We supply service robots to hotels, banks and exhibition halls, on lease and for sale. Our customers ask for a reception robot with a touchscreen that meets visitors, shows them information and can lead them to a room.

1. Volume is 120 a year, in lots of ten. Aim for a works cost of €4,000 each, with no more than €40,000 of tooling in total.
2. It should read as a friendly human figure, at most 1,750 mm tall. The head turns at least 70° to each side and nods at least 12° each way.
3. It carries a 32-inch touchscreen in portrait, lying between 450 and 1,350 mm above the floor. A standing visitor (eyes at 1,550 mm, 600 mm away) sees the middle of the picture no more than 35° off square.
4. It finds its own way at 0.5 m/s or more, and stops for people and for stairs.
5. It passes 800 mm doors, so it is at most 700 mm wide, and it turns on the spot within a 900 mm circle.
6. It works indoors, over 1:12 ramps and bevelled sills of 10 mm, at no more than 50 dB(A) at 1 m.
7. It runs on 24 V for 8 hours at an average of 90 W, and recharges within 10 hours on our existing docks. These have two contacts 42 mm apart, 58 mm above the floor, giving 29.4 V and 4 A, and a 38 kHz infrared beacon.
8. An emergency stop halts it within 250 mm on a level floor and holds it on the ramp, while the screen stays on. Staff must still be able to roll it away by hand.
9. A visitor may push the top of the screen backward with 50 N without lifting any part of it off the floor.
10. Mass is at most 65 kg.
11. A caretaker changes battery and fuses on site with one hand tool.

---

**What the brief fixes first**

The screen is the largest and heaviest thing that cannot hide inside the figure. It decides the balance, the turning circle and the frame. I plan on 55 kg, or 540 N. The heaviest cases are the 50 N push at the top of the screen, the ramp, and a stop from full speed.

**Screen lean and the place of the axle**

From eyes at 1,550 mm, the middle of the picture, 859 mm up, lies 49° below level. An upright screen therefore fails the 35° limit. Leaning it back 20° leaves 29°. The screen, 28 mm thick, then spans 500 to 1,208 mm above the floor, but its lower edge stands 400 mm in front of the neck. The dock contacts stand 285 mm behind it.

Two driven wheels turn the robot about the middle of their axle. With the axle under the neck, the screen's lower corners, 219 mm to each side, would sweep a 912 mm circle. With the axle 85 mm further forward they sweep 767 mm. The top edge already lies close to the chest, so a lean of 30° would push the lower edge out by another 117 mm and need 969 mm.

**Six castors and a narrow base**

The base is 600 mm wide, which leaves 100 mm on each side in a door. Two castors stand in front, two behind and two near the middle. With only four, the tipping line beside the mass centre would lie 131 mm out; the middle pair moves it to 166 mm. The battery lies behind the axle, against the weight of the screen.

The sprung tyres carry 210 N. I estimate the mass centre 57 mm in front of the neck. With the rear castors turned inward, a backward push must overcome 540 N × 224 mm − 210 N × 252 mm = 68 N m. With the wheels held, each newton of push also adds 0.56 N to the tyres through their sprung arms. The limit at the top of the screen is therefore 68/(1.208 + 0.56 × 0.252) = 50 N.

**Drive wheels that stay on the floor**

Rigid wheels among six castors would hang free over any dip. Each wheel therefore sits on a milled aluminium arm that trails from a pin 87 mm ahead of the axle and moves 12 mm up and down. A 2.4 N/mm spring, compressed 21 mm, gives 50 N at 132 mm from the pin. That is 76 N at the tyre, and about 105 N with the weight of motor and arm.

The pin is 49 mm above the floor, so each newton of forward thrust adds 49/87 = 0.56 N of tyre load.

Gearless hub motors suit the noise limit better than geared ones. The ramp takes 45 N, and about 10 N of rolling drag: 27.5 N × 0.07 m = 1.9 N m per wheel, against 4 N m rated. At 490°/s the 140 mm tyres give 0.6 m/s. A bevelled 10 mm sill needs an estimated 87 N, or 3.0 N m per wheel.

**Stopping without power**

Each motor has a spring-applied 4 N m brake, good for 57 N at the tyre. Braking takes load off the trailing wheels, so grip sets the limit. At a friction of 0.5 it is 0.5 × 105/(1 + 0.28) = 41 N per tyre. The 9.9 J of motion then takes 121 mm, plus 30 mm for a 50 ms delay. Both tyres hold 82 N against the ramp's 45 N.

The stop button has two contacts. They open two relays in series that feed drives and head, while computers and display stay on. A second button frees the brakes straight from the battery while it is held.

Two sensors in the screen's lower edge see the floor 350 mm ahead of the front castors. Three more look through the floor of the base for turning and reversing. A lidar behind a slot in the base and four ultrasonic pairs watch for people.

**A steel column inside thin shells**

Load-bearing shells would need thick walls and costly moulds. Instead, a 6 mm steel chassis carries four posts, a deck and a welded column of two 30 × 30 × 2 mm tubes. The screen hangs from the column on two 3 mm plates and two bent rails.

At the column's foot, about 12 kg of screen at 273 mm and a 50 N pull at 1,016 mm give 83 N m. The tubes' 3,600 mm³ takes that at about 23 MPa, of S235's 235 MPa. A push at a top corner puts 63 N on the nearest screen mount, and the screen's weight adds about 10 N. In a rail, these 73 N bend 2 mm sheet at a lever of 47 mm: about 86 MPa if 60 mm of its width works, of DC01's 140 MPa.

**Skins that the tooling money allows**

Injection moulds for shells this size would soon spend €40,000. Base, torso, head and collar are vacuum-formed ABS, 2.5 or 3 mm thick. The torso splits at its widest line, so both halves leave their moulds freely. Base cover and service door share one form.

The skirt and upper arms are closed shapes, so they are rotationally moulded in PA6. This process holds length only to about 1%, or 5 mm on the skirt. The skirt therefore slides 22 mm up inside the torso, which hides the difference.

Small, complex pieces are printed. Brackets are laser-cut and bent, which needs no tools of their own. The silver band is spun aluminium.

**A head with its leads on the axis**

A servo directly under the head would block the way for cables. The pan servo stands beside a hollow shaft in two 6804 bearings and drives it through 30 and 45 teeth. Leads pass up its 12 mm bore. Bringing an estimated 0.02 kg m² to 60°/s in 0.2 s takes 0.1 N m, against 1.4 N m rated.

The tilt servo drives the head directly. With 2 kg at 98 mm, leaning 15° on the ramp, it needs 0.65 N m of its rated 1 N m. Pins stop both axes just beyond their ranges of 80° and 15° each way.

**Power, boards and leads**

A 25.2 V, 30 Ah pack holds 756 Wh. Display, computers, motor driver, battery, sensors and servos are bought; the relay, neck and eye boards are our own. Motor leads leave through the hollow axles. Most power and data leads climb opposite faces of the column, tied to its tubes. Leads round the deck's side edges run in braid.

**Building and opening it**

The chassis is fitted first, then deck, wheels and column. Cover, band and skirt go down over the column as one. Screen brackets, upper electronics, neck, arms and head follow, then chest, screen and back.

The back of the base is a door with five M4 screws. Behind it are the chassis board with the main fuses, and the battery with two more M4 screws. One hex key fits all seven. The neck board has fuses of its own behind the torso's back. Eight M4 screws hold that, so the same key opens it; M6 screws on its posts would take a second key. Wheels and motor driver are reached from below, once the rim is off.

**Check against the brief**

- Cost: not costed, neither the €4,000 each nor the €40,000 of tooling; both need suppliers' prices before release. Formed shells, bent brackets and a shared base form serve it.
- Height: met, 1,556 mm, or 1,565 mm with the head bowed. Head: met, 80° and 15°.
- Screen: met, 500 to 1,208 mm and 29°.
- Speed: met, 0.6 m/s. Navigation and stopping for people and stairs: to be tested.
- Width and turning: met as drawn, 600 mm and a 767 mm circle; to be worked out again for the wider base.
- Ramp: met as drawn, 1.9 of 4 N m, with the tyres dropping about 8 of their 12 mm at its foot; the tyres' reach at its foot is to be worked out again for the wider base. Sill and noise: to be tested.
- Running time: 8.4 h to an empty pack. The low-voltage cut-off eats into that, so it is to be tested. A pack worn to 80% gives only 6.7 h, so a larger one that still charges in time must be chosen.
- Charging: contacts match the dock. Two 38 kHz receivers beside them look for its beacon; homing is to be tested. 30 Ah at 4 A is 7.5 h plus the final taper; to be tested.
- Emergency stop: met by calculation, 151 mm. Holding on the ramp: met, 82 N against 45 N. Rolling by hand: to be tested, at an estimated 17 N.
- Push on the screen: to be tested. The calculated limit is 50 N with the rear castors turned inward, so there is no margin, and it rests on an estimated mass centre. The wider base must supply the margin, and the sum be redone for it, before that test.
- Mass: met as planned, 55 kg; to be weighed.
- Service: met, with one hex key for the battery and the fuses of both boards.

Weak spots: at 1.2 m, about 52 N forward or 40 N sideways starts to lift castors. That misses the 13 to 20% of weight used for appliances. Ballast for 70 N sideways would bring the robot to about 80 kg, so before release the castors must move outward instead, at front, sides and back, until 70 N at 1.2 m lifts none of them in any direction. The wider base must stay within 700 mm and the 900 mm circle, let the tyres reach the floor at the foot of the ramp, and leave the screen's drop sensors enough view ahead of the front castors for a stop. The model does not have this change yet: it still has the 600 mm base, with the castors in their old places. Going down the ramp, a stop takes about 300 mm, so the controller must slow the robot there; from 0.5 m/s it takes about 210 mm. A hard push on the head drives the tilt servo back to its pins; whether its gears survive that is to be tested.

design.py (build123d, millimetres) builds the pieces and their assembly, and ends with product, the parts list, where each made piece names the folder of its shop programs. Its other words: bodies: what moves as one, the first standing still; joins: how the copies of a body hold; joints: a tree, each at 0 in the pose drawn; stops: copies that meet at the end of a range; couples: gears, screws, belts and cables; rolls: how it runs on the floor; springs: their two ends; order: each copy with the way it comes from, and how far; show: about six seconds of the product at work; along: threaded on before the wire is fixed; yearly: how many are made in a year; spec: the ratings, loads, sizes and flows of such a product; drives: what moves each axis; harnesses: wires and cables with their ends, holds and runs, cut to length; tolerances: datums, sizes and fits that matter, by piece. Part 1 of 4:

FILE: design.py
"""Reception robot with a 32 inch portrait touchscreen. It faces -y; its left side is +x."""

import math
from bisect import bisect
from functools import cache

from build123d import *


CLEAR = {2: 2.4, 2.5: 2.9, 3: 3.4, 4: 4.5, 5: 5.5, 6: 6.6, 8: 9}  # ISO 273 clearance holes
PITCH = {2: 0.4, 2.5: 0.45, 3: 0.5, 4: 0.7, 5: 0.8, 6: 1, 8: 1.25}
PILOT = 2.3  # for a 2.9 tapping screw
INSERT_HOLE, INSERT_DEPTH = 5, 9  # for an M4 heat-set insert
CLINCH_HOLE = 8.7  # for an M6 clinch nut
CLINCH_POST = 4.2  # hole for an M3 clinch standoff
RIVET_HOLE, RIVET_HEAD = 7, 1  # for an M5 blind rivet nut
BOND = 0.2  # glue line
PAINT = 0.06  # primer and top coat
SEAM = 0.5  # between two shells

# Skins. A row: z, half width, front y, back y, depth of the three lobes, fullness of the corners, shift of the middle.
RIM = ((30, 290, -292, 271, 0.158), (48, 297, -299, 278, 0.156), (77, 300, -302, 281, 0.155), (100, 302, -304, 283, 0.155))
BASE = ((55, 303, -305, 284, 0.155), (77, 300, -302, 281, 0.155), (110, 286, -289, 271, 0.147), (150, 253, -259, 246, 0.13), (190, 211, -219, 211, 0.102),
        (240, 168, -171, 170, 0.065), (300, 136, -135, 136, 0.025), (357, 121, -121, 121, 0), (400, 114, -114, 114, 0))
BODY = ((340, 119, -119, 119), (372, 116, -116, 116), (440, 112, -114, 116), (530, 119, -116, 124), (620, 141, -124, 143), (700, 153, -128, 156), (770, 146, -124, 147),
        (830, 132, -114, 127), (900, 122, -104, 108, 0, 0.01), (980, 125, -106, 103, 0, 0.02), (1080, 133, -113, 104, 0, 0.035), (1170, 136, -106, 98, 0, 0.05))
# The belt lies 2 under the hips' skin and 5 under it at the waist, where it slides into the torso.
BELT = ((530, 117, -114, 122), (620, 139, -122, 141), (700, 151, -126, 154), (770, 142.5, -120.5, 143.5), (830, 126.5, -108.5, 121.5), (900, 116, -98, 102, 0, 0.01))
# The collar's rows run along x: x, half depth, underside, top, 0, fullness, y of the middle.
COLLAR_SIDE = ((48, 100, 1047, 1263, 0, 0.03, -4), (85, 92, 1050, 1260, 0, 0.03, -4), (106, 80, 1052, 1258, 0, 0.035, -4), (122, 67, 1054, 1256, 0, 0.04, -4),
               (138, 55, 1057, 1253, 0, 0.05, -4), (156, 44, 1060, 1250, 0, 0.05, -4))
COLLAR = (*((-r[0], *r[1:]) for r in COLLAR_SIDE[::-1]), (0, 102, 1046, 1264, 0, 0.03, -4), *COLLAR_SIDE)
ARM = ((925, 31, -43, 19, 0, 0, 175), (1010, 35, -45, 25, 0, 0, 177), (1080, 40, -49, 33, 0, 0, 179), (1140, 49, -54, 41, 0, 0, 172), (1187, 61, -56, 46, 0, 0, 153),
       (1222, 65, -49, 40, 0, 0, 130), (1244, 56, -35, 27, 0, 0, 109), (1258, 40, -22, 14, 0, 0, 93))

# Base shells
WALL = 3
RIM_Z, RIM_R = 32, 10
COVER_Z, COVER_TOP, COVER_R = 77, 357, 7
BASE_Y, LOBES = -52, (60, 180, 300)  # the lobes stand round this centre, at these angles from the front
SLOT_TOP, SLOT_END, SLOT_END_D = 99, 58, 63  # the slot ends this many degrees from the front
ARCH_OFFSET, ARCH_BALL, ARCH_DEPTH = 239, 10, 1.2  # the groove over each lobe
SONARS = ((157, 0), (142, 59), (142, -59), (102, 180))  # height and angle; the last sits in the door
SONAR_PITCH, SONAR_CAN, SONAR_HOLE, SONAR_BEZEL, SONAR_WAIST, SONAR_DEPTH = 25, 16, 19, 26, 12, 13
SONAR_RISE, SONAR_SINK, SONAR_LAP, SONAR_PROUD = 5, 5, 2.5, 2  # the cans look 5 degrees above level, so that an upright pane sends their ping back
PRESENCE_Z, PRESENCE_PITCH, PRESENCE_HOLE = 330, 20, 8
DOOR_Y, DOOR_TOP, DOOR_SEAM, DOOR_VENT, DOOR_VENT_Z, DOOR_VENT_PITCH = 105, 330, 1, (60, 5), 175, 12  # the back of the cover comes off
DOOR_SCREWS = ((87, 140), (87, -140), (316, 180), (178, 135), (178, -135))  # height and angle
DOOR_LUGS, DOOR_LUG = ((327, 180), (180, 131), (180, -131)), (30, 44, 14)
LUG_PEGS, PEG_D = ((-9, 13), (9, 13)), 3.6  # they place a lug in two holes of the cover
BLOCK_ANGLES, BLOCK_SIZE, BLOCK_SCREW = (85, -85, 125, -125, *[angle for _, angle in DOOR_SCREWS[:2]]), (26, 34, 20), 24
BAND_D, BAND_H, BAND_T, BAND_R = 240, 15, 1.5, 2
FOOT_SCREWS = tuple((x, y) for x in (-84, 84) for y in (-36, 36))  # through cover, band and skirt

# Body shells
SKIRT_Z, SKIRT_TOP, SKIRT_R = COVER_TOP + BAND_T, 830, 6
WAIST_Z = 808  # the torso's lower edge; the skirt goes on inside it, and may be 1% long or short
HIP_LINE = ((-134, 636), (-110, 680), (-92, 716), (-67, 738), (0, 757), (73, 742), (165, 705))  # y and z of the step under the belt
SPEAKER_Z, SPEAKER_X, SPEAKER_PITCH, SPEAKER_FLOOR, GRILLE_HOLE = 438, 92, 53, 8, 6
SPEAKER_W, SPEAKER_T, SPEAKER_HOOK = 66, 1, (9, 36, 4)
HATCH, HATCH_Z, HATCH_R, HATCH_LID, HATCH_T, HATCH_PITCH = (120, 100), 455, 15, (136, 146), 3, 124  # in the skirt's back
SKIRT_PORT_Z, NECK_PORT_Z, PORT_D = 400, 1288, 5  # the small holes in front
GRILLE = ((0, 1), (12, 5), (24, 10), (37, 16))  # radius and count of each ring of holes
TORSO_WALL, TORSO_TOP, ARM_WALL = 2.5, 1170, 5
DIMPLE_Y, DIMPLE_D, DIMPLE_R, SHELL_POST_Z = 95.5, 16, 6, (875, 1102)
SHELL_WASHER = (9, 4.3, 0.8)  # ISO 7089 M4
STOP_Z, STOP_HOLE, STOP_SEAT, STOP_KEY, STOP_KEY_D = 985, 22.3, 40, (0, -11.4), 3.2  # IEC 60947-5-1 panel hole and keyway
SWITCH_Z, SWITCH_HOLE, SWITCH_SEAT = 929, 20, 27
RELEASE_Z, RELEASE_HOLE, RELEASE_SEAT = 1048, 16.2, 24  # IEC 60947-5-1 panel hole
STRIP_Z, STRIP_W, STRIP_T, STRIP_EAR, STRIP_BOSS = (845, 1160), 44, 3.5, (72, 30), (12, 11)  # behind the torso's side seams
SEAM_SCREW_Z, SEAM_SCREW_ANGLE = (860, 1000, 1145), 126  # a driver passes behind the arms
AERIAL, AERIAL_Z, AERIAL_ANGLE = (8, 40, 1), 1110, 215
CHEST_WINDOW, CHEST_WINDOW_Z = (70, 60), 1010
SHOULDER_X, SHOULDER_Y, SHOULDER_Z, SHOULDER_PCD = 138, -4, 1205, 28
ARM_BRACKET_W, ARM_BOLT_X = 50, (86, 108)
COLLAR_BLOCK, COLLAR_SCREW_PITCH, TONGUE_L = (40, 76, 40), (24, 172), 188  # width, inner face and height of a block
MIC_X, MIC_ANGLE, MIC_HOLE = (-54, -18, 18, 54), 225, 5
ELBOW_D, ELBOW_R, ELBOW_DROP, FOREARM_RISE, FOREARM_STUB = 62, 37, 37, 26, 28
ELBOW_AT = (175, -12, 935)
SPIGOT_D, SPIGOT_L = 48, 10
CUFF_D, CUFF_L, WRIST_D, WRIST_T, WRIST_PCD = 82, 100, 66, 2, 44

# Neck and head
NECK_Z, NECK_D, NECK_FOOT, NECK_HOLE, BALL_R, NECK_WALL = 1267, 86, 108, 98, 49, 2.5
TILT_Z, HEAD_Z, PAN_RANGE, TILT_RANGE = 1322, 1420, 80, 15
HEAD_HALF, HEAD_R, HEAD_WALL, CHIN, CHIN_HOLE, EAR_X, EAR_HOLE = 128, 122, 2.5, 110.5, 100, 120, 77
EAR_D, EAR_T, EAR_EDGE, EAR_FLAT, EAR_SPIGOT, EAR_SPIGOT_L = 86, 9, 3, 44, 24, 6
EYE_X, EYE_Z, EYE_D, PUPIL_D, EYE_DEPTH, EYE_SCREW = 56, 4, 38, 21, 17, 15
MOUTH_Z, MOUTH, CAMERA_Y, CAMERA_PITCH = -66, (20, 4), -76, 24
TRIM_LEAN, TRIM_W, TRIM_FRONT, TRIM_EAR, TRIM_CREST = 25, 34, 50, 136, 151
FRAME_X, FRAME_D, FRAME_H, FRAME_T = 106, 112, 70, 7
FRAME_SCREWS = tuple((x, z) for x in (-16, 16) for z in (-18, 14))
HEAD_SCREWS = tuple((x, z) for x in (-114, 114) for z in (-22, 22))

# Chassis
PLATE_T, CHASSIS_Z, CHASSIS_R, CHASSIS_LOBES = 6, 70, 139, ((154, -143), (0, 134), (-154, -143))
CHASSIS_TOP = CHASSIS_Z + PLATE_T
CASTORS = ((176, -235), (-176, -235), (70, 185), (-70, 185), (160, 38), (-160, 38))  # the last pair takes a push from the side
CASTOR_D, CASTOR_W, CASTOR_TRAIL, CASTOR_PITCH, CASTOR_ROOM = 50, 20, 18, 48, 92
WHEEL_D, WHEEL_W, TRACK, AXLE_Y, AXLE_D, AXLE_FLAT, AXLE_END = 140, 44, 380, -85, 14, 6, 105
BRAKE_D, BRAKE_L, BRAKE_X = 76, 19, 146.5
# The arms trail from a low pivot, so that forward thrust presses the tyres down; they give 12 up and 12 down.
SWING_X, SWING_W, PIVOT_Y, PIVOT_Z, PIVOT_D, BUSH_D, SWING_RANGE = 126, 34, -172, 49, 10, 12, 8
NOSE_Y, NOSE_TOP, NOSE_SLOT, SEAT_D, SEAT_DEPTH = -40, 74, (20, 12), 31, 2
CAP_PITCH, CAP_L, CAP_GAP, CAP_THREAD = 32, 50, 0.2, 18
BRACKET_T, BRACKET_L, BRACKET_PITCH, BRACKET_GAP, PIVOT_BOSS = 3, 46, 30, SWING_W + 2.6, 11
SPRING_D, SPRING_WIRE, SPRING_COILS, SPRING_FREE = 30, 2.8, 13, 135  # 105 N on each tyre, and 5.5 N more a mm
SPRING_Z = NOSE_TOP - SEAT_DEPTH
ROD_Y, ROD_Z, ROD_D, GUIDE_Z, GUIDE_D = NOSE_Y - 1.5, 41, 10, 106, 18
BUMP_L, BUFFER_D, BUFFER_T, BUFFER_BORE, SPRING_CAP_T = 15, 22, 4, 9.6, 3
PIN_GROOVE = BRACKET_GAP / 2 + BRACKET_T + 0.3
LIDAR_Y, LIDAR_Z, LIDAR_W, LIDAR_PITCH, LIDAR_POSTS = -255, 58, 56, 43, (84, 40)
BAFFLE_Y, BAFFLE_W, BAFFLE_H, BAFFLE_SCREWS, THIN_T = -182, 520, 26, (-215, -85, 85, 215), 1.5
DRIVER_Y, DRIVER, DRIVER_PITCH = 40, (120, 90, 31), (130, 70)  # it hangs under the chassis, like the navigation computer
BATTERY_Y, BATTERY, STRAP_Y, STRAP_W, STRAP_SCREW, PAD, PAD_T = 75, (160, 210, 95), 25, 50, (194, 30), (70, 15), 3
BATTERY_LIP, BATTERY_STOP, BATTERY_STOP_SCREW = 25, (44, 44), (10, 32)
POSTS, POST_D, POST_L = tuple((x, y) for x in (-95, 95) for y in (-42, 66)), 16, 110
DECK_Z = CHASSIS_TOP + POST_L
DECK_TOP = DECK_Z + PLATE_T
SPRING_FITTED = DECK_Z - SPRING_Z
DECK_TIES = ((-84, -66), (-88, 10), (84, -66), (88, 10))
DECK_SIDE = ((42, -50), (64, -82), (104, -82), (146, -60), (146, -22), (110, 5), (110, 95), (68, 174))
RIM_POSTS = ((70, -255), (-70, -255), (147, 101), (-147, 101), (0, 110))
DOCK_Y, DOCK_Z, DOCK_W, DOCK_H, DOCK_T, CONTACT_X, DOCK_SCREW = 281, 58, 94, 12, 6, 21, (40, -25)
STUD_L, THIN_NUT, RING_T = 17, 2.5, 0.8  # each ring terminal is clamped between two nuts
BEACON_X, BEACON_Z, BEACON_D, BEACON, BEACON_SCREW, BEACON_BOSS = 39, 52, 6, (10, 9, 7), 9, (7, 5)
# Drop sensors for turning and for backing onto the dock: x and y of the lens, and the angle from the front toward which it leans.
CLIFFS, CLIFF_Z, CLIFF_LEAN = ((256, -164, 65), (-256, -164, -65), (0, 220, 180)), 46, 40
CLIFF, CLIFF_PITCH, CLIFF_WINDOW = (9, 24, 16), 18, (10, 22)
CLIFF_BRACKET, CLIFF_BRACKET_HOLES = (20, 28, 30), ((-13, -8), (-13, 8))  # foot, width and leg
GROMMETS = {16: ((120, 118), (-120, 118), (208, 12), (-208, 12)), 25: ((-10, -60), (-104, 93))}  # holes in the chassis
CHASSIS_TIES = tuple((side * x, y) for side in (1, -1) for x, y in ((236, -110), (233, -32), (116, 164)))
TIE_HOLE, TIE_PITCH = 6.5, 12
NAV_Y, NAV, NAV_PITCH = -152, (120, 80, 32), (130, 60)
PCB_T, STANDOFF = 1.6, 10
CHASSIS_BOARD_Y, CHASSIS_BOARD = 93, (150, 90)
CHASSIS_BOARD_HOLES = ((-70, -40), (70, -40), (-70, 40), (70, 40), (0, -40), (8, 3))
BOARD_TRAY_SIDE, BOARD_TRAY_SCREWS = ((78, 45), (78, 141), (62, 170)), ((-52, 161), (52, 161))

# Column
TUBE, TUBE_WALL, TUBE_X, COLUMN_TOP = 30, 2, 35, 1158
TUBE_Z = DECK_TOP + PLATE_T
COLUMN_FOOT, COLUMN_BOLTS = (156, 84), (128, 58)
SHELF, SHELF_R, SHELF_PLAY, CABLE_Y, CABLE_HOLE = (130, 130), 20, 1, 36, (60, 24)
SHELF_TOP, SHELF_LEG, COLUMN_SEAT = SKIRT_TOP + 12, (60, 26), (196, 130)
SHEET_T, PANEL_Z, PANEL_H, PANEL_W, PANEL_SCREW_X = 3, 850, 266, 90, 13
COLUMN_BUSH_D, COLUMN_BUSH_HOLE, COLUMN_BUSH_THREAD = 14, 14.2, (8, 22)
PANEL_TIE_X, PANEL_TIE_Z = 11, 892
HEAD_PLATE, BEAM_T, BEAM_BOLTS, BEAM_X = (110, 62), 5, (92, 44), 126
BEAM_Z = COLUMN_TOP + PLATE_T
BEAM_TOP = BEAM_Z + BEAM_T
PANEL_Y = TUBE / 2 + SHEET_T
COMPUTER_Z, COMPUTER, COMPUTER_PITCH = 975, (88, 120, 28), 132
NECK_BOARD_Z, NECK_BOARD, NECK_BOARD_PITCH = 1048, (84, 76), 66

# Pan and tilt
HOUSING_D, HOUSING_H, HOUSING_FLANGE, HOUSING_FOOT, HOUSING_PCD, LID_PCD = 50, 57, 72, 5, 61, 41
BEARING_ID, BEARING_OD, BEARING_W, BEARING_LIFT = 20, 32, 7, 3  # 6804
HOUSING_TOP = BEAM_TOP + HOUSING_H
BEARING_TOP = HOUSING_TOP - 0.3
SPACER_OD, SPACER_ID, SPACER_L = 31.9, 28.5, BEARING_TOP - BEAM_TOP - BEARING_LIFT - 2 * BEARING_W
MODULE, PINION_TEETH, WHEEL_TEETH, BACKLASH, GEAR_W, GEAR_H, HUB_D, DOG_Z, DOWEL = 1, 30, 45, 0.15, 6, 21, 32, 9, 4
DOWEL_HOLE = 3.97  # an undersize reamer: 0.02 to 0.04 tight on an m6 pin
SERVO_Y = MODULE * (PINION_TEETH + WHEEL_TEETH) / 2
STOP_ANGLE = PAN_RANGE + 5 + math.degrees(math.asin(2 * DOWEL / LID_PCD))
SHAFT_BORE, SHAFT_FLANGE, YOKE_Z, YOKE_SCREWS = 12, 34, 1253, ((0, 13), (0, -13), (-13, 0))
LIGHT_T, YOKE_T, YOKE_W, YOKE_R, YOKE_SERVO_X = 2, 5, 36, 6.5, 15
YOKE_AXIS, YOKE_OVER, YOKE_TIES, YOKE_BORE = TILT_Z - YOKE_Z, (8, 20), ((-30, -4), (-30, 4)), SHAFT_BORE + 2
TAIL, TAIL_PIN_R = (8, 27), 24  # the head's tail meets a pin 2 degrees past each end of the tilt
TAIL_ANGLE = math.radians(TILT_RANGE + 2) + math.asin((TAIL[0] + DOWEL) / 2 / TAIL_PIN_R)
SERVO, SERVO_UP, SERVO_AXIS, SERVO_EARS, SERVO_PITCH = (40.4, 20, 36.7), 10, 10.1, 54.5, (49.5, 10)  # standard servo case
SERVO_EAR_T, SERVO_EAR_HOLE, SERVO_LEAD, WASHER = 2.5, 4.4, 5, (7, 3.2, 0.5)  # ISO 7089 M3
SPLINE_D, SPLINE_ROOT, SPLINE_TEETH, SPLINE_TOP, HORN_TOP, HORN_PCD = 5.9, 5.4, 25, 15.4, 16.6, 16  # 25-tooth servo spline
YOKE_IDLER_X, WEB_Y = -(HORN_TOP + YOKE_SERVO_X - 1.5), -15
SLEEVE_D, SLEEVE_BORE, SLEEVE_L = 5.96, 3.2, 5

# Screen
GLASS, GLASS_T, SCREEN_LEAN, SCREEN_FOOT, SCREEN_T, SCREEN_LIP = (432, 738), 3, 20, (-399, 512), 28, 3
SCREEN_SIZE = tuple(side + 2 * SCREEN_LIP for side in GLASS)
RIM_SECTION = ((0, 0), (2, 0), (2, 4), (11, 4), (11, 6), (2, 6), (2, 22.5), (12, 22.5), (12, 26), (2, 26), (2, SCREEN_T), (0, SCREEN_T))  # inward, backward
SETTING_BLOCK, SETTING_X = (60, 1, 4), GLASS[0] / 4
RIM_SCREW, LONG_SCREWS, SHORT_SCREWS = 7.5, (-320, 0, 320), (-130, 130)
VESA, VESA_BOSS, MODULE_BACK = (200, 400), 14, 18  # VESA 400 x 200, M6, in the display's own chassis
HUMP, HUMP_Y, HUMP_TOP = (88, 120), -20, 46  # the display's controller
RAIL_X, RAIL_L, RAIL_H, RAIL_BOLTS, RAIL_BOLT_H = TUBE_X + TUBE / 2 + SHEET_T, 520, 40, (100, 240), 25
WEDGE_Z, WEDGE_BOLTS = (915, 1090), (935, 1070)
CONVERTER_AT, CONVERTER, CONVERTER_PITCH, WEDGE_TIE = (-44, 985), (58, 70, 22), (26, 80), (-62, 1082)  # on the left bracket
# Two drop sensors look down out of the screen's lower rim, and see the floor 350 ahead of the front castors
LOOKOUT_X, LOOKOUT_DEPTH, LOOKOUT, LOOKOUT_PITCH, LOOKOUT_HOLE = 191, 14, (28, 14, 9), 18, 8
RIM_WALL, LEAD_SLOT, LEAD_SLOT_AT = RIM_SECTION[1][0], (56, 13), (-39, 60)


# ---------------------------------------------------------------- skins

@cache
def spline_of(rows):
    """The rows filled to seven columns, and the curvatures of a natural spline through them."""
    rows = [(*r, 0, 0, 0)[:7] for r in rows]
    steps = [b[0] - a[0] for a, b in zip(rows, rows[1:])]
    factors, bends = [0], [[0] * 7]
    for a, b, c, g, h in zip(rows, rows[1:], rows[2:], steps, steps[1:]):
        pivot = 2 * (g + h) - g * factors[-1]
        factors.append(h / pivot)
        bends.append([(6 * ((r - q) / h - (q - p) / g) - g * m) / pivot for p, q, r, m in zip(a, b, c, bends[-1])])
    bends.append([0] * 7)
    for k in range(len(rows) - 2, 0, -1):
        bends[k] = [m - factors[k] * n for m, n in zip(bends[k], bends[k + 1])]
    return rows, bends


def row_at(rows, z):
    full, bends = spline_of(rows)
    k = min(max(bisect([r[0] for r in full], z) - 1, 0), len(full) - 2)
    h = full[k + 1][0] - full[k][0]
    t = (z - full[k][0]) / h
    return [p * (1 - t) + q * t - h * h * t * (1 - t) * (m * (2 - t) + n * (1 + t)) / 6 for p, q, m, n in zip(full[k], full[k + 1], bends[k], bends[k + 1])]


@cache
def section(rows, z):
    """The skin's outline at height z: a function of the angle from the front toward +x."""
    _, half, front, back, lobes, corners, middle = row_at(rows, z)

    def unit(angle):
        a = math.radians(angle)
        r = 1 - lobes * math.cos(3 * a) - corners * math.cos(4 * a)
        return r * math.sin(a), -r * math.cos(a)

    xs, ys = zip(*map(unit, range(181)))
    wide, low, high = max(xs), min(ys), max(ys)

    def point(angle):
        u, v = unit(angle)[0] / wide, 2 * (unit(angle)[1] - low) / (high - low) - 1
        shift = v * v if rows in (BODY, BELT) else 1  # the body is widest at its seam, y = 0
        return Vector(middle + half * u, (back - front) / 2 * v + (back + front) / 2 * shift, z)

    return point


def normal(rows, z, angle):
    here = section(rows, z)
    return (here(angle + 0.5) - here(angle - 0.5)).cross(section(rows, z + 0.5)(angle) - section(rows, z - 0.5)(angle)).normalized()


def spot(rows, z, angle, inset=0):
    """A plane on the skin: its z points outward and its x is level."""
    out = normal(rows, z, angle)
    return Plane(section(rows, z)(angle) - out * inset, x_dir=Vector(0, 0, 1).cross(out), z_dir=out)


def inside(rows, z, angle, inset):
    """The point at height z that lies inset under the skin."""
    source = z
    for _ in range(3 if inset else 0):
        source = round(z + inset * normal(rows, source, angle).Z, 1)
    out = normal(rows, source, angle)
    point = section(rows, source)(angle) - out * inset
    up = Vector(0, 0, 1) - out * out.Z
    return point + up * ((z - point.Z) / up.Z)


@cache
def skin(rows, low, high, inset=0, step=18, around=36, seam=185):
    """The solid under a skin between two heights."""
    count = max(round((high - low) / step), 3)
    levels = [low + (high - low) * k / count for k in range(count + 1)]
    rings = [[inside(rows, z, seam + 360 * k / around, inset) for k in range(around)] for z in levels]
    return Solid.make_loft([Wire([Edge.make_spline(ring, periodic=True, parameters=list(range(around + 1)))]) for ring in rings])


def arch(rows, lobe, low, high):
    """Centres of the ball that grooves one lobe: a list for each flank, from low upward."""
    way = Vector(math.sin(math.radians(lobe)), -math.cos(math.radians(lobe)))
    beyond = lambda z, a: (section(rows, z)(a) - Vector(0, BASE_Y, z)).dot(way) > ARCH_OFFSET
    flanks = []
    for side in (-1, 1):
        flanks.append([])
        for k in range(13):
            fan, near, far = math.radians(7.5 * k), 0, 1
            place = (lambda t: (low + (high - low) * k / 12, lobe + side * 60 * t)) if beyond(high, lobe) else (lambda t: (low + (high - low) * t * math.sin(fan), lobe + side * 60 * t * math.cos(fan)))
            for _ in range(14):
                near, far = ((near + far) / 2, far) if beyond(*place((near + far) / 2)) else (near, (near + far) / 2)
            flanks[-1].append(spot(rows, *place(near), ARCH_DEPTH - ARCH_BALL / 2).origin)
    return flanks


def cover_arches():
    return [up + down[-2::-1] for up, down in (arch(BASE, lobe, COVER_Z - 8, 260) for lobe in LOBES)]


def rim_arches():
    flanks = [flank for lobe in LOBES for flank in arch(RIM, lobe, RIM_Z + 14, COVER_Z)]
    return [(f[0] - (f[-1] - f[0]) * 0.5, f[-1] + (f[-1] - f[0]) * 0.05) for f in flanks]


# ---------------------------------------------------------------- features

def at(point, z=(0, 0, 1), x=None):
    """A place whose z axis is z, and whose x axis lies toward x."""
    z = Vector(z).normalized()
    return Plane(point, x_dir=None if x is None else Vector(x) - z * z.dot(Vector(x)), z_dir=z).location


def grid(dx, dy, x=0, y=0):
    return [(x + i * dx / 2, y + j * dy / 2) for i in (-1, 1) for j in (-1, 1)]


def mirrored(side):
    """An outline from its half at +x."""
    return [*side, *[(-x, y) for x, y in side[::-1]]]


def tie_holes(ties):
    return [(x + side * TIE_PITCH / 2, y) for x, y in ties for side in (-1, 1)]


def ring_of(d, count, start=0):
    return [(d / 2 * math.cos(math.radians(start + 360 * k / count)), d / 2 * math.sin(math.radians(start + 360 * k / count))) for k in range(count)]


def block(x, y, z, mode=Mode.ADD):
    """A box between two values on each axis."""
    with Locations((sum(x) / 2, sum(y) / 2, sum(z) / 2)):
        Box(abs(x[1] - x[0]), abs(y[1] - y[0]), abs(z[1] - z[0]), mode=mode)


def about(size, middle=0):
    return middle - size / 2, middle + size / 2


def rod(d, z0, z1, points=((0, 0),), mode=Mode.ADD):
    """Cylinders along z."""
    with Locations(*[(x, y, (z0 + z1) / 2) for x, y in points]):
        Cylinder(d / 2, abs(z1 - z0), mode=mode)


def bore(d, z0, z1, points=((0, 0),)):
    rod(d, z0, z1, points, Mode.SUBTRACT)


def turned(*profile, mode=Mode.ADD):
    """A body of revolution about z from (radius, z) corners."""
    add(Solid.revolve(Face(Wire.make_polygon([(r, 0, z) for r, z in profile])), 360, Axis.Z), mode=mode)


def pierce(d, points):
    """Round holes in the sketch at hand."""
    with Locations(*points):
        Circle(d / 2, mode=Mode.SUBTRACT)


def bend_size(t):
    """Outer radius of a bend in sheet of that thickness."""
    return 2 * t + 1


def flange(point, heading, width, t, leg):
    """A right-angle bend up from the flat on z = 0, whose outer face lies at point and looks along heading.
    leg: a sketch with x along the bend and y the height."""
    r = bend_size(t)
    with BuildPart() as wing:
        with BuildSketch(Plane.XZ):
            with Locations((-r, r)):
                Circle(r)
                Circle(r - t, mode=Mode.SUBTRACT)
                Rectangle(r, r, align=(Align.MIN, Align.MAX), mode=Mode.INTERSECT)
        extrude(amount=width / 2, both=True)
        with BuildSketch(Plane.YZ):
            add(leg)
            Rectangle(width + 1, 2 * r, mode=Mode.SUBTRACT)
        extrude(amount=-t)
    add(Location(point, heading) * wing.part)


def leg_of(width, height, corner, d=0, holes=()):
    with BuildSketch() as leg:
        Rectangle(width, height, align=(Align.CENTER, Align.MIN))
        fillet(leg.vertices().group_by(Axis.Y)[-1], corner)
        if holes:
            pierce(d, holes)
    return leg.sketch


# ---------------------------------------------------------------- base shells

SONAR_PLANES = [spot(BASE, z, angle) for z, angle in SONARS]
SONAR_AIMS = [Plane(at(plane.origin, (plane.z_dir.X, plane.z_dir.Y, 0), plane.x_dir) * Rot(-SONAR_RISE, 0, 0)) for plane in SONAR_PLANES]
SONAR_CANS = ((-SONAR_PITCH / 2, 0), (SONAR_PITCH / 2, 0))
PRESENCE_PLANE = spot(BASE, PRESENCE_Z, 0)
PRESENCE_EYES = [(k * PRESENCE_PITCH, 0) for k in (-1, 0, 1)]
DOOR_VENT_PLANE = spot(BASE, DOOR_VENT_Z, 180)
DOOR_LUG_PLACES = [at(plane.origin, plane.z_dir, Vector(way).cross(plane.z_dir))  # y points from the door to the cover
                   for (z, angle), way in zip(DOOR_LUGS, ((0, 0, 1), (0, -1, 0), (0, -1, 0))) for plane in [spot(BASE, z, angle)]]
DOOR_INSERTS = [spot(BASE, z, angle, WALL + 1.5 * BOND).location for z, angle in DOOR_SCREWS]
COLUMN_OPENING = tuple(side + 2 * SHELF_PLAY for side in SHELF)
FOOT_OPENING = tuple(side + 6 for side in SHELF)
CLIFF_PLACES = [Pos(x, y, CLIFF_Z) * Rot(0, 0, 180 + angle) for x, y, angle in CLIFFS]  # y points the way the beam leans


def slot_path(angle):
    """A point 3 mm outside the cover's lower edge."""
    out = normal(BASE, COVER_Z, angle)
    point = section(BASE, COVER_Z)(angle) + Vector(out.X, out.Y).normalized() * 3
    return point.X, point.Y


def cover_form(inset, low):
    with BuildPart() as form:
        add(skin(BASE, low, COVER_TOP - inset, inset))
        fillet(form.faces().sort_by(Axis.Z)[-1].edges(), COVER_R - inset)
    return form.part


@cache
def base_shell():
    """Cover and door as one, with the groove over each lobe."""
    with BuildPart() as shell:
        add(cover_form(0, COVER_Z))
        for points in cover_arches():
            path = Edge.make_spline(points)
            sweep(Face(Wire.make_circle(ARCH_BALL / 2, Plane(path @ 0, z_dir=path % 0))), path, mode=Mode.SUBTRACT)
        add(cover_form(WALL, COVER_Z - 10), mode=Mode.SUBTRACT)
    return shell.part


def sonar_opening():
    """Two holes along the beam and a level slot between them; the module passes, so that it is changed from outside."""
    bore(SONAR_HOLE, -20, 15, SONAR_CANS)
    with Locations(Rot(SONAR_RISE, 0, 0)):
        block(about(SONAR_PITCH), about(SONAR_WAIST), (-20, 15), Mode.SUBTRACT)


def make_base_cover():
    with BuildPart() as cover:
        add(base_shell())
        block(about(700), (DOOR_Y - DOOR_SEAM / 2, 400), (0, DOOR_TOP + DOOR_SEAM / 2), Mode.SUBTRACT)
        x, y = slot_path(SLOT_END)
        with BuildSketch(Plane.XY.offset(SLOT_TOP)):  # the lidar's slot
            with Locations((0, y)):
                Rectangle(2 * x, 120, align=(Align.CENTER, Align.MAX))
                SlotCenterToCenter(2 * x, SLOT_END_D)
        extrude(amount=-30, mode=Mode.SUBTRACT)
        with BuildSketch(Plane.XY.offset(COVER_TOP)):
            RectangleRounded(*FOOT_OPENING, SHELF_R)
        extrude(amount=5, both=True, mode=Mode.SUBTRACT)
        bore(CLEAR[5], COVER_TOP - 5, COVER_TOP + 1, FOOT_SCREWS)
        with Locations(*SONAR_AIMS[:-1]):
            sonar_opening()
        with Locations(*DOOR_LUG_PLACES):
            bore(PEG_D + 2 * BOND, -8, 5, LUG_PEGS)
        with Locations(PRESENCE_PLANE):
            bore(PRESENCE_HOLE, -12, 5, PRESENCE_EYES)
    return cover.part


def rim_form(inset, high):
    with BuildPart() as form:
        add(skin(RIM, RIM_Z + inset, high, inset, 9))
        fillet(form.faces().sort_by(Axis.Z)[0].edges(), RIM_R - inset)
    return form.part


def rim_openings():
    """Where wheels and castors pass the floor"""
    with BuildSketch() as openings:
        with Locations(*CASTORS):
            Circle(CASTOR_ROOM / 2)
        with Locations((TRACK / 2, AXLE_Y), (-TRACK / 2, AXLE_Y)):
            RectangleRounded(WHEEL_W + 14, WHEEL_D, 10)
    return openings.sketch


def brake_openings():
    with BuildSketch() as openings:
        with Locations(*[(side * (BRAKE_X + BRAKE_L - 2), AXLE_Y) for side in (-1, 1)]):
            RectangleRounded(2 * BRAKE_L + 4, BRAKE_D, 6)
    return openings.sketch


def cliff_windows():
    """Where the drop sensors look through the floor"""
    reach = (CLIFF_Z - RIM_Z - WALL) * math.tan(math.radians(CLIFF_LEAN))
    with BuildSketch() as windows:
        with Locations(*[place * Pos(0, reach, -CLIFF_Z) for place in CLIFF_PLACES]):
            RectangleRounded(*CLIFF_WINDOW, 4)
    return windows.sketch


def make_base_rim():
    with BuildPart() as rim:
        add(rim_form(0, COVER_Z - SEAM))
        with Locations(*[at(low, high - low, (low.X, low.Y - BASE_Y, 0)) for low, high in rim_arches()]):
            bore(ARCH_BALL, 0, 55)
        add(rim_form(WALL, COVER_Z + 10), mode=Mode.SUBTRACT)
        for openings in (rim_openings(), brake_openings(), cliff_windows()):
            extrude(openings, amount=RIM_Z + WALL + 3, mode=Mode.SUBTRACT)
        bore(BUFFER_D, RIM_Z - 1, RIM_Z + WALL + 1, ROD_HOLES)
        bore(CLEAR[5], RIM_Z - 1, RIM_Z + WALL + 1, RIM_POSTS)
        block(about(DOCK_W + 2), (DOCK_Y - 25, DOCK_Y + 10), (DOCK_Z - DOCK_H - 1, COVER_Z), Mode.SUBTRACT)
    return rim.part


def door_vents():
    with BuildSketch() as vents:
        with GridLocations(0, DOOR_VENT_PITCH, 1, 5):
            SlotOverall(*DOOR_VENT)
    return vents.sketch


def make_service_door():
    """Behind it lie the battery, the fuses and the chassis board"""
    with BuildPart() as door:
        add(base_shell())
        block(about(700), (DOOR_Y + DOOR_SEAM / 2, 400), (0, DOOR_TOP - DOOR_SEAM / 2), Mode.INTERSECT)
        extrude(DOOR_VENT_PLANE * door_vents(), amount=12, both=True, mode=Mode.SUBTRACT)
        with Locations(*DOOR_INSERTS):
            bore(CLEAR[4] + 0.5, 0, 2 * WALL)
        with Locations(SONAR_AIMS[-1]):
            sonar_opening()
    return door.part


def make_door_lug(index):
    """Pegged and bonded inside the cover; it laps under the door and takes one of its screws"""
    back, z = DOOR_LUG_PLACES[index].inverse(), DOOR_LUGS[index][0]
    with BuildPart() as lug:
        block(about(DOOR_LUG[0]), about(DOOR_LUG[1]), (-DOOR_LUG[2], 0))
        add(back * skin(BASE, z - 45, z + 45, WALL + BOND), mode=Mode.INTERSECT)
        rod(PEG_D, -2 * WALL, -0.5, LUG_PEGS)
        with Locations(back * DOOR_INSERTS[index + 2]):
            bore(INSERT_HOLE, -INSERT_DEPTH, 1)
    return lug.part


def make_sonar_bezel(index):
    """Its flange lies on the sloping skin; its barrels run along z, the beam."""
    back = SONAR_AIMS[index].location.inverse()
    face, seat = Plane(back * SONAR_PLANES[index].location), back * (skin(BASE, 100, 200) if index < 3 else skin(BASE, COVER_Z, 147, seam=5))
    barrel, floor = SONAR_HOLE - 2 * BOND, -SONAR_SINK - SONAR_DEPTH
    with BuildPart() as bezel:
        with BuildSketch(face):
            with Locations(*SONAR_CANS):
                Ellipse(SONAR_BEZEL / 2, SONAR_HOLE / 2 / face.z_dir.Z + SONAR_LAP)
            Rectangle(SONAR_PITCH, SONAR_WAIST / face.z_dir.Z + 2 * SONAR_LAP)
        extrude(amount=8, both=True)
        add(Pos(face.z_dir * BOND) * seat, mode=Mode.SUBTRACT)
        rod(barrel, floor, 20, SONAR_CANS)
        block(about(SONAR_PITCH), about(SONAR_WAIST - 2 * BOND), (floor, 20))
        add(Pos(face.z_dir * SONAR_PROUD) * seat, mode=Mode.INTERSECT)
        rod(barrel, floor, 1.5 - SONAR_SINK, SONAR_CANS)  # a hood over each can
        bore(SONAR_CAN + 2 * BOND, floor, 20, SONAR_CANS)
    return bezel.part


def block_place(angle):
    """On the chassis, under the cover's edge; y points outward."""
    edge = spot(BASE, COVER_Z, angle)
    return at((edge.origin.X, edge.origin.Y, CHASSIS_TOP), x=-edge.x_dir)


def make_cover_block(angle):
    """Screwed to the chassis first, which is its jig; then the cover is bonded to it in place, or the door screwed"""
    with BuildPart() as foot:
        block(about(BLOCK_SIZE[0]), (-BLOCK_SIZE[1], -WALL - 1), (0, BLOCK_SIZE[2]))
        add(block_place(angle).inverse() * skin(BASE, 67, 121, WALL + BOND), mode=Mode.INTERSECT)
        bore(INSERT_HOLE, 0, INSERT_DEPTH, [(0, -BLOCK_SCREW)])
        for place, (_, door_angle) in zip(DOOR_INSERTS, DOOR_SCREWS):
            if door_angle == angle:
                with Locations(block_place(angle).inverse() * place):
                    bore(INSERT_HOLE, -INSERT_DEPTH, 1)
    return foot.part


def make_band():
    with BuildPart() as band:
        rod(BAND_D, 0, BAND_H)
        fillet(band.edges().group_by(Axis.Z)[0], BAND_R + BAND_T)
        offset(amount=-BAND_T, openings=band.faces().sort_by(Axis.Z)[-1])
        with BuildSketch():
            RectangleRounded(*FOOT_OPENING, SHELF_R)
        extrude(amount=BAND_T, mode=Mode.SUBTRACT)
        bore(CLEAR[6], 0, BAND_T, FOOT_SCREWS)
    return band.part


# ---------------------------------------------------------------- body shells

SPEAKER_PLANE = Plane((SPEAKER_X, 0, SPEAKER_Z), x_dir=(0, 1, 0), z_dir=(1, 0, 0))
STOP = at((0, DIMPLE_Y, STOP_Z), (0, 1, 0), (1, 0, 0))
GRILLE_HOLES = [point for radius, count in GRILLE for point in ring_of(2 * radius, count, 90)]
SPEAKER_SCREWS = grid(SPEAKER_PITCH, SPEAKER_PITCH)[2:]  # the two that face the hatch
HATCH_NUTS = [spot(BODY, HATCH_Z + side * HATCH_PITCH / 2, 180, -PAINT).location for side in (-1, 1)]
SEAM_PLANES = {side: [spot(BODY, z, side * SEAM_SCREW_ANGLE) for z in SEAM_SCREW_Z] for side in (1, -1)}
SEAM_SCREWS = SEAM_PLANES[1] + SEAM_PLANES[-1]
MIC_PLACE = Plane.YZ.location * spot(COLLAR, 0, MIC_ANGLE).location * Rot(0, 0, 90)


def below_hips(inset):
    """All that lies under the hip line; it runs along x, as the mould opens."""
    line = Edge.make_spline([Vector(point) for point in HIP_LINE])
    points = [line @ (k / 16) + (line % (k / 16)).cross(Vector(0, 0, inset)) for k in range(17)]
    with BuildPart() as form:
        with BuildSketch(Plane.YZ):
            with BuildLine():
                Spline(*points)
                Polyline(points[-1], (200, points[-1].Y), (200, 0), (-200, 0), (-200, points[0].Y), points[0])
            make_face()
        extrude(amount=200, both=True)
    return form.part


@cache
def skirt_form(inset):
    with BuildPart() as form:
        add(skin(BODY, SKIRT_Z + inset, 780, inset, 30, 24))
        add(below_hips(inset), mode=Mode.INTERSECT)
        add(skin(BELT, 610, SKIRT_TOP - inset, inset, 30, 24))
        ends = form.faces().filter_by(Plane.XY).sort_by(Axis.Z)
        fillet(ends[0].edges() + ends[-1].edges(), SKIRT_R - inset)
    return form.part


def hatch_outline(size):
    """x across, y the height."""
    with BuildSketch() as outline:
        with Locations((0, HATCH_Z)):
            RectangleRounded(*size, HATCH_R)
    return outline.sketch


def make_skirt():
    with BuildPart() as skirt:
        add(skirt_form(0))
        with BuildSketch():
            RectangleRounded(*COLUMN_OPENING, SHELF_R)
        extrude(amount=SKIRT_TOP + 1, mode=Mode.SUBTRACT)
        add(skirt_form(WALL), mode=Mode.SUBTRACT)
        bore(CLEAR[6], SKIRT_Z - 1, SKIRT_Z + WALL + 1, FOOT_SCREWS)
        with Locations(SPEAKER_PLANE):
            bore(GRILLE_HOLE, 0, 30, GRILLE_HOLES)
        with Locations(spot(BODY, SKIRT_PORT_Z, 0)):
            bore(PORT_D, -6, 2)
        extrude(Plane.XZ * hatch_outline(HATCH), amount=-150, mode=Mode.SUBTRACT)
        with Locations(*HATCH_NUTS):
            bore(RIVET_HOLE, -6, 2)
    return skirt.part


def make_skirt_hatch():
    """Through it the speaker is wired and changed"""
    low, high = about(HATCH_LID[1] + 20, HATCH_Z)
    with BuildPart() as lid:
        extrude(Plane.XZ * hatch_outline(HATCH_LID), amount=-150)
        add(skin(BODY, low, high, -BOND - HATCH_T, 25, 24, 5), mode=Mode.INTERSECT)
        add(skin(BODY, low, high, -BOND, 25, 24, 5), mode=Mode.SUBTRACT)
        with Locations(*HATCH_NUTS):
            bore(CLEAR[5] + 0.5, 0, 2 * HATCH_T)
            bore(11.5, -1, RIVET_HEAD)  # it seats on the rivet nuts' heads
    return lid.part


def make_nut_bar():
    """Takes two of the screws through the skirt's floor"""
    pitch = 2 * FOOT_SCREWS[-1][1]
    with BuildPart() as bar:
        with BuildSketch():
            SlotCenterToCenter(pitch, 22, rotation=90)
            pierce(5, [(0, -pitch / 2), (0, pitch / 2)])
        extrude(amount=PLATE_T)
    return bar.part


def make_speaker_holder():
    """The speaker's front edge slips under a hook, and two screws hold its rear edge"""
    (length, width, height), edge = SPEAKER_HOOK, -SPEAKER_W / 2
    with BuildPart() as holder:
        rod(92, 0, 25)
        add(SPEAKER_PLANE.location.inverse() * skin(BODY, 380, 505, WALL + BOND, 25, 24), mode=Mode.INTERSECT)
        bore(82, SPEAKER_FLOOR, 30)
        bore(60, 0, SPEAKER_FLOOR)
        bore(PILOT, 0, SPEAKER_FLOOR, SPEAKER_SCREWS)
        block((edge + 2.5 - length, edge + 2.5), about(width), (-height, 0))
        block((edge - 0.3, 0), about(width), (-SPEAKER_T - BOND, 0), Mode.SUBTRACT)
    return holder.part


def torso_dimples(side):
    controls = [(STOP_Z, STOP_SEAT, STOP_HOLE), (SWITCH_Z, SWITCH_SEAT, SWITCH_HOLE), (RELEASE_Z, RELEASE_SEAT, RELEASE_HOLE)]
    return [(z, DIMPLE_D, CLEAR[4] + 0.5) for z in SHELL_POST_Z] + controls * (side > 0)


def torso_form(side, inset, past):
    """The torso with the flat-floored dimples of its front (-1) or back (1)."""
    with BuildPart() as form:
        add(skin(BODY, WAIST_Z - past, TORSO_TOP + past, inset, 30, 32, 95 - 90 * side))
        for z, d, _ in torso_dimples(side):
            floor = d / 2 + inset * math.tan(math.radians(22.5))
            with Locations(at((0, side * (DIMPLE_Y - inset), z), (0, side, 0), (1, 0, 0))):
                turned((0, 0), (floor, 0), (floor + 40, 40), (0, 40), mode=Mode.SUBTRACT)
        fillet([edge for rim in form.faces().sort_by(SortBy.AREA)[-1].inner_wires() for edge in rim.edges()], DIMPLE_R - inset)
    return form.part


def torso_half(side):
    with BuildPart() as half:
        add(torso_form(side, 0, 14))
        add(torso_form(side, TORSO_WALL, 24), mode=Mode.SUBTRACT)
        block(about(400), (side * SEAM / 2, side * 200), (WAIST_Z, TORSO_TOP - SEAM), Mode.INTERSECT)
        for z, _, hole in torso_dimples(side):
            with Locations(at((0, side * DIMPLE_Y, z), (0, side, 0))):
                bore(hole, -5, 1)
    return half.part


def chest_openings():
    """For the screen's brackets and leads: x across, y the height"""
    with BuildSketch() as openings:
        with Locations(*[(side * (RAIL_X - 3.5), sum(WEDGE_Z) / 2) for side in (-1, 1)]):
            SlotCenterToCenter(WEDGE_Z[1] - WEDGE_Z[0], 10, rotation=90)
        with Locations((0, CHEST_WINDOW_Z)):
            RectangleRounded(*CHEST_WINDOW, 12)
    return openings.sketch


def make_chest_shell():
    with BuildPart() as chest:
        add(torso_half(-1))
        extrude(Plane.XZ * chest_openings(), amount=150, mode=Mode.SUBTRACT)
    return chest.part


def make_back_shell():
    with BuildPart() as back:
        add(torso_half(1))
        with Locations(STOP):
            bore(STOP_KEY_D, -5, 1, [STOP_KEY])
        with Locations(*SEAM_SCREWS):
            bore(CLEAR[4] + 0.5, -5, 1)
    return back.part


def make_seam_strip(side):
    """Bonded inside the chest's edge, with the back shell screwed to it as the jig; it laps under that shell and takes three of its screws"""
    (low, high), (reach, width), (boss, height), under = STRIP_Z, STRIP_EAR, STRIP_BOSS, TORSO_WALL + BOND
    with BuildPart() as strip:
        with BuildSketch(Plane.YZ) as outline:
            with Locations((0, (low + high) / 2)):
                Rectangle(STRIP_W, high - low)
            with Locations(*[(reach / 2, z) for z in SEAM_SCREW_Z]):
                Rectangle(reach, width)
            fillet(outline.vertices(), 8)
        extrude(amount=side * 150)
        add(skin(BODY, low - 15, high + 15, under + STRIP_T, 30, 32), mode=Mode.SUBTRACT)
        with Locations(*SEAM_PLANES[side]):
            rod(boss, -under - height, -under - 1)
            bore(INSERT_HOLE, -under - INSERT_DEPTH, 0)
        add(skin(BODY, low - 15, high + 15, under, 30, 32), mode=Mode.INTERSECT)
    return strip.part


def collar_form(inset, past):
    with BuildPart() as form:
        add(Plane.YZ * skin(COLLAR, -SHOULDER_X + SEAM - past, SHOULDER_X - SEAM + past, inset, 14, 32, 5))
        top = NECK_FOOT / 2 + 1 - inset * math.tan(math.radians(33))
        turned((0, NECK_Z - 42), (top + (42 - inset) / math.tan(math.radians(66)), NECK_Z - 42), (top, NECK_Z - inset), (0, NECK_Z - inset))  # the root of the neck
        fillet(form.faces().filter_by(Plane.XY).sort_by(Axis.Z)[-1].edges(), 3.5 - inset)
    return form.part


def make_collar():
    with BuildPart() as collar:
        add(collar_form(0, 0))
        add(collar_form(TORSO_WALL, 8), mode=Mode.SUBTRACT)
        block(about(400), about(400), (TORSO_TOP, NECK_Z + 1), Mode.INTERSECT)
        bore(NECK_HOLE, NECK_Z - 4, NECK_Z + 1)
        with Locations(MIC_PLACE):
            bore(MIC_HOLE, -10, 3, [(x, 0) for x in MIC_X])
    return collar.part


COLLAR_SCREWS = grid(*COLLAR_SCREW_PITCH, 0, SHOULDER_Y)
COLLAR_BLOCKS = [at((0, SHOULDER_Y, BEAM_TOP), x=(side, 0, 0)) for side in (-1, 1)]


def make_collar_block():
    """Screwed to the shoulder beam first, in front and behind; the collar seats on their slopes and is bonded there"""
    width, inner, height = COLLAR_BLOCK
    with BuildPart() as foot:
        block(about(width), (inner, inner + 30), (0, height))
        add(COLLAR_BLOCKS[1].inverse() * collar_form(TORSO_WALL + BOND, 8), mode=Mode.INTERSECT)
        bore(INSERT_HOLE, 0, INSERT_DEPTH, grid(*COLLAR_SCREW_PITCH)[1::2])
    return foot.part


def make_neck():
    """Its origin is the middle of the ball, where both of the head's axes cross."""
    r, foot, top, inner = NECK_D / 2, NECK_Z - TILT_Z, 8, BALL_R - NECK_WALL
    with BuildPart() as neck:
        with BuildSketch(Plane.XZ):
            with BuildLine():
                outer_ball = ThreePointArc((math.sqrt(BALL_R**2 - top**2), top), (BALL_R, 0), (r, -math.sqrt(BALL_R**2 - r**2)))
                throat = Line(outer_ball @ 1, (r, foot + 22))
                flare = TangentArc(throat @ 1, (NECK_FOOT / 2 - 0.5, foot + 1), tangent=(0, -1))
                inner_ball = ThreePointArc((math.sqrt(inner**2 - top**2), top), (inner, 0), (r - NECK_WALL, -math.sqrt(inner**2 - (r - NECK_WALL) ** 2)))
                Polyline(flare @ 1, (NECK_FOOT / 2 - 0.5, foot + BOND), (NECK_HOLE / 2 - BOND, foot + BOND), (NECK_HOLE / 2 - BOND, foot - 4), (r - NECK_WALL, foot - 4), inner_ball @ 1)
                Line(inner_ball @ 0, outer_ball @ 0)
            make_face()
        revolve(axis=Axis.Z)
        with Locations(Plane.XZ):
            bore(PORT_D, 0, BALL_R, [(0, NECK_PORT_Z - TILT_Z)])
    return neck.part


def arm_form(inset, side):
    with BuildPart() as form:
        add(skin(ARM, ARM[0][0], ARM[-1][0] - inset, inset, 10, 20, 270))
        block((SHOULDER_X + inset, 300), about(200), (ELBOW_AT[2] + inset, 1300), Mode.INTERSECT)
        if side < 0:
            mirror(about=Plane.YZ, mode=Mode.REPLACE)
    return form.part


SHOULDER_HOLES = ring_of(SHOULDER_PCD, 3, 90)


def shoulder_place(side):
    return at((side * SHOULDER_X, SHOULDER_Y, SHOULDER_Z), (-side, 0, 0), (0, -side, 0))


def make_upper_arm(side):
    x, y, z = ELBOW_AT
    with BuildPart() as arm:
        add(arm_form(0, side))
        bore(SPIGOT_D + 2 * BOND, z, z + ARM_WALL + 0.5, [(side * x, y)])
        add(arm_form(ARM_WALL, side), mode=Mode.SUBTRACT)
        with Locations(shoulder_place(side)):
            bore(RIVET_HOLE, -ARM_WALL - 1, 0, SHOULDER_HOLES)
    return arm.part

def make_arm_bracket():
    """Screwed to the arm on the bench, and from above to the shoulder beam"""
    face, axis = SHOULDER_X - RIVET_HEAD, SHOULDER_Z - BEAM_TOP
    with BuildPart() as bracket:
        block((ARM_BOLT_X[0] - 11, face - bend_size(BEAM_T)), about(ARM_BRACKET_W), (0, BEAM_T))
        fillet(bracket.edges().filter_by(Axis.Z).group_by(Axis.X)[0], 6)
        bore(CLEAR[6], 0, BEAM_T, [(x, 0) for x in ARM_BOLT_X])
        flange((face, 0), 0, ARM_BRACKET_W, BEAM_T, leg_of(ARM_BRACKET_W, axis + 24, 18, CLEAR[5], [(x, y + axis) for x, y in SHOULDER_HOLES]))
    return bracket.part


ELBOW_BEND = Pos(0, -ELBOW_R, -ELBOW_DROP) * Rot(-90 - FOREARM_RISE, 0, 0) * Pos(0, ELBOW_R, 0) * Rot(180, 0, 0)
ELBOW_END = ELBOW_BEND * Pos(0, 0, FOREARM_STUB)


def make_elbow():
    """Its origin is the middle of its upper face."""
    r, s = ELBOW_D / 2, SPIGOT_D / 2
    stub = lambda length: turned((r, 0), (r, length), (s, length), (s, length + SPIGOT_L - 1.5), (s - 0.7, length + SPIGOT_L - 0.5), (s - 2, length + SPIGOT_L - 0.5), (s - 2, length - 2), (r - 2, length - 7), (r - 2, 0))
    with BuildPart() as elbow:
        with BuildSketch(Plane.XY.offset(-ELBOW_DROP)):
            Circle(r)
            Circle(r - 2, mode=Mode.SUBTRACT)
        revolve(axis=Axis((0, -ELBOW_R, -ELBOW_DROP), (-1, 0, 0)), revolution_arc=90 + FOREARM_RISE)
        with Locations((0, 0, -ELBOW_DROP)):
            stub(ELBOW_DROP)
        with Locations(ELBOW_BEND):
            stub(FOREARM_STUB)
    return elbow.part


def make_cuff():
    r, seat, floor = CUFF_D / 2, SPIGOT_D / 2 + BOND, CUFF_L - 6
    with BuildPart() as cuff:
        with BuildSketch(Plane.XZ):
            with BuildLine():
                Polyline((r, CUFF_L - 3), (r - 3, CUFF_L), (8, CUFF_L), (8, floor), (r - 2.5, floor), (r - 2.5, 64), (r - 7, 34), (ELBOW_D / 2, 29), (ELBOW_D / 2 - 1, 16),
                         (seat, SPIGOT_L), (seat, 0), (ELBOW_D / 2, 0), (ELBOW_D / 2 + 2, 28), (r - 6, 31))
                RadiusArc((r - 6, 31), (r, CUFF_L - 3), -160)
            make_face()
        revolve(axis=Axis.Z)
        bore(PILOT, floor, CUFF_L, ring_of(WRIST_PCD, 4, 45))
    return cuff.part


def make_wrist_plate():
    with BuildPart() as plate:
        with BuildSketch():
            Circle(WRIST_D / 2)
            pierce(CLEAR[3], ring_of(WRIST_PCD, 4, 45))
        extrude(amount=WRIST_T)
    return plate.part


# ---------------------------------------------------------------- head; the origin is its middle

@cache
def head_form(inset):
    with BuildPart() as form:
        with BuildSketch(Plane.XZ):
            Ellipse(HEAD_HALF - inset, HEAD_R - inset)
            Rectangle(300, 150, align=(Align.CENTER, Align.MAX), mode=Mode.INTERSECT)
        revolve(axis=Axis.X)
    return form.part


def on_head(x, z, side):
    """A plane on the face (-1) or on the back of the head (1)."""
    y = side * math.sqrt(HEAD_R**2 * (1 - (x / HEAD_HALF) ** 2) - z**2)
    out = Vector(x / HEAD_HALF**2, y / HEAD_R**2, z / HEAD_R**2).normalized()
    return Plane((x, y, z), x_dir=Vector(0, 0, 1).cross(out), z_dir=out)


EYE_PLANES = [on_head(x, EYE_Z, -1) for x in (EYE_X, -EYE_X)]
HEAD_SCREW_PLANES = [on_head(x, z, 1) for x, z in HEAD_SCREWS]
EYE_SCREWS = ((0, EYE_SCREW), (0, -EYE_SCREW))
CAMERA_PLACE = at((0, CAMERA_Y, MOUTH_Z), (0, -1, 0), (1, 0, 0))
CAMERA_SCREWS = ((-CAMERA_PITCH / 2, 0), (CAMERA_PITCH / 2, 0))
EAR_PLACES = [at((side * EAR_X, 0, 0), (side, 0, 0), (0, 0, -1)) for side in (1, -1)]
HEAD_OPENINGS = ((at((0, 0, -CHIN), (0, 0, -1), (1, 0, 0)), CHIN_HOLE), *[(place, EAR_HOLE) for place in EAR_PLACES])


def head_half(side):
    with BuildPart() as half:
        block(about(2 * EAR_X - SEAM), (side * SEAM / 2, side * 150), (-CHIN, 150))
        add(head_form(0), mode=Mode.INTERSECT)
        add(head_form(HEAD_WALL), mode=Mode.SUBTRACT)
        for place, d in HEAD_OPENINGS:  # cut back to a blunt edge
            with Locations(place):
                bore(d, -4, 1)
    return half.part


def make_face_shell():
    with BuildPart() as face:
        add(head_half(-1))
        with Locations(*EYE_PLANES):
            bore(EYE_D, -10, 2)
        with BuildSketch(Plane.XZ):
            with Locations((0, MOUTH_Z)):
                SlotOverall(*MOUTH)
        extrude(amount=HEAD_R, mode=Mode.SUBTRACT)
    return face.part


def make_rear_head_shell():
    with BuildPart() as rear:
        add(head_half(1))
        with Locations(*HEAD_SCREW_PLANES):
            bore(CLEAR[3], -5, 2)
    return rear.part


def ear_form(grow):
    with BuildPart() as form:
        with BuildSketch(Plane.XZ):
            with BuildLine():
                Polyline((EAR_FLAT / 2, EAR_T + grow), (0, EAR_T + grow), (0, -grow), (EAR_D / 2 + grow, -grow), (EAR_D / 2 + grow, EAR_EDGE + grow))
                TangentArc((EAR_FLAT / 2, EAR_T + grow), (EAR_D / 2 + grow, EAR_EDGE + grow), tangent=(1, 0))
            make_face()
        revolve(axis=Axis.Z)
    return form.part


def make_ear_disc():
    with BuildPart() as ear:
        add(ear_form(0))
        turned((0, 0), (EAR_SPIGOT / 2 - BOND, 0), (EAR_SPIGOT / 2 - BOND, 0.5 - EAR_SPIGOT_L), (EAR_SPIGOT / 2 - BOND - 0.5, -EAR_SPIGOT_L), (0, -EAR_SPIGOT_L))
    return ear.part


def make_head_trim():
    """The crested band from ear to ear; it is built upright and leans back on the head."""
    rings = []
    for u, rise in ring_of(2, 60)[:31]:
        rise = abs(rise)
        front = TRIM_W / 2 + (TRIM_FRONT - TRIM_W / 2) * rise**2
        edge = TRIM_EAR - (TRIM_EAR - HEAD_R - 3) * rise**2
        crest = edge + (TRIM_CREST - HEAD_R - 3) * (0.15 * rise**2 + 0.85 * (1 - abs(u)) ** 2)
        corners = ((95, -front), (math.sqrt(edge**2 - front**2), -front), (crest, 2), (crest, 8), (math.sqrt(edge**2 - TRIM_W**2 / 4), TRIM_W / 2), (95, TRIM_W / 2))
        rings.append(Wire.make_polygon([(r * u, y, r * rise) for r, y in corners]))
    with BuildPart() as trim:
        add(Solid.make_loft(rings))
        with Locations(*EAR_PLACES):
            turned((0, -10), (TRIM_W / 2 + 2, -10), (TRIM_W / 2 + 2, TRIM_EAR - EAR_X - 1), (TRIM_W / 2, TRIM_EAR - EAR_X + 0.5), (0, TRIM_EAR - EAR_X + 0.5))
        add(head_form(-BOND), mode=Mode.SUBTRACT)
        with Locations(*EAR_PLACES):
            add(ear_form(0.4), mode=Mode.SUBTRACT)
    return trim.part


def make_eye_ring():
    """z = 0 touches the face's surface."""
    r = EYE_D / 2 - 0.1
    with BuildPart() as ring:
        turned((PUPIL_D / 2, -6), (r - 1.5, -1), (r, -1), (r, -5), (r + 2, -5), (r + 2, -EYE_DEPTH), (PUPIL_D / 2, -EYE_DEPTH))
        bore(2, -EYE_DEPTH, -EYE_DEPTH + 7, EYE_SCREWS)
    return ring.part


def make_pupil():
    r = PUPIL_D / 2 - 0.05
    with BuildPart() as pupil:
        with BuildSketch(Plane.XZ):
            with BuildLine():
                Polyline((0, 0), (0, -8), (r, -8), (r, -3))
                TangentArc((0, 0), (r, -3), tangent=(1, 0))
            make_face()
        revolve(axis=Axis.Z)
    return pupil.part


def make_camera_holder():
    with BuildPart() as holder:
        block(about(CAMERA_PITCH + 8), about(22), (0, 28))
        add(CAMERA_PLACE.inverse() * head_form(HEAD_WALL + BOND), mode=Mode.INTERSECT)
        rod(PEG_D, 18, 25, [(side * (MOUTH[0] - MOUTH[1]) / 2, 0) for side in (-1, 1)])  # pegs in the ends of the mouth
        turned((0, 0), (8, 0), (8, 14), (5, 20), (5, 30), (0, 30), mode=Mode.SUBTRACT)
        bore(PILOT, 0, 10, CAMERA_SCREWS)
    return holder.part


def make_head_frame():
    """A bar from ear to ear whose dished ends carry both shells"""
    low = -FRAME_H / 2
    with BuildPart() as frame:
        with Locations(*EAR_PLACES):
            rod(FRAME_D, FRAME_X - EAR_X, 0)
        block(about(300), about(300), about(FRAME_H), Mode.INTERSECT)
        add(head_form(HEAD_WALL + BOND), mode=Mode.INTERSECT)
        block(about(2 * FRAME_X), (WEB_Y - FRAME_T, WEB_Y), (low, 22))
        block(about(2 * FRAME_X), (WEB_Y - 30, WEB_Y), (low, low + 3))
        with Locations(*EAR_PLACES):
            bore(EAR_SPIGOT, -8, 1)
        with Locations(*HEAD_SCREW_PLANES):
            bore(PILOT, -14, 0)
        with Locations(*[at((x, WEB_Y, z), (0, 1, 0)) for x, z in FRAME_SCREWS]):
            bore(INSERT_HOLE, -FRAME_T, 0)
    return frame.part
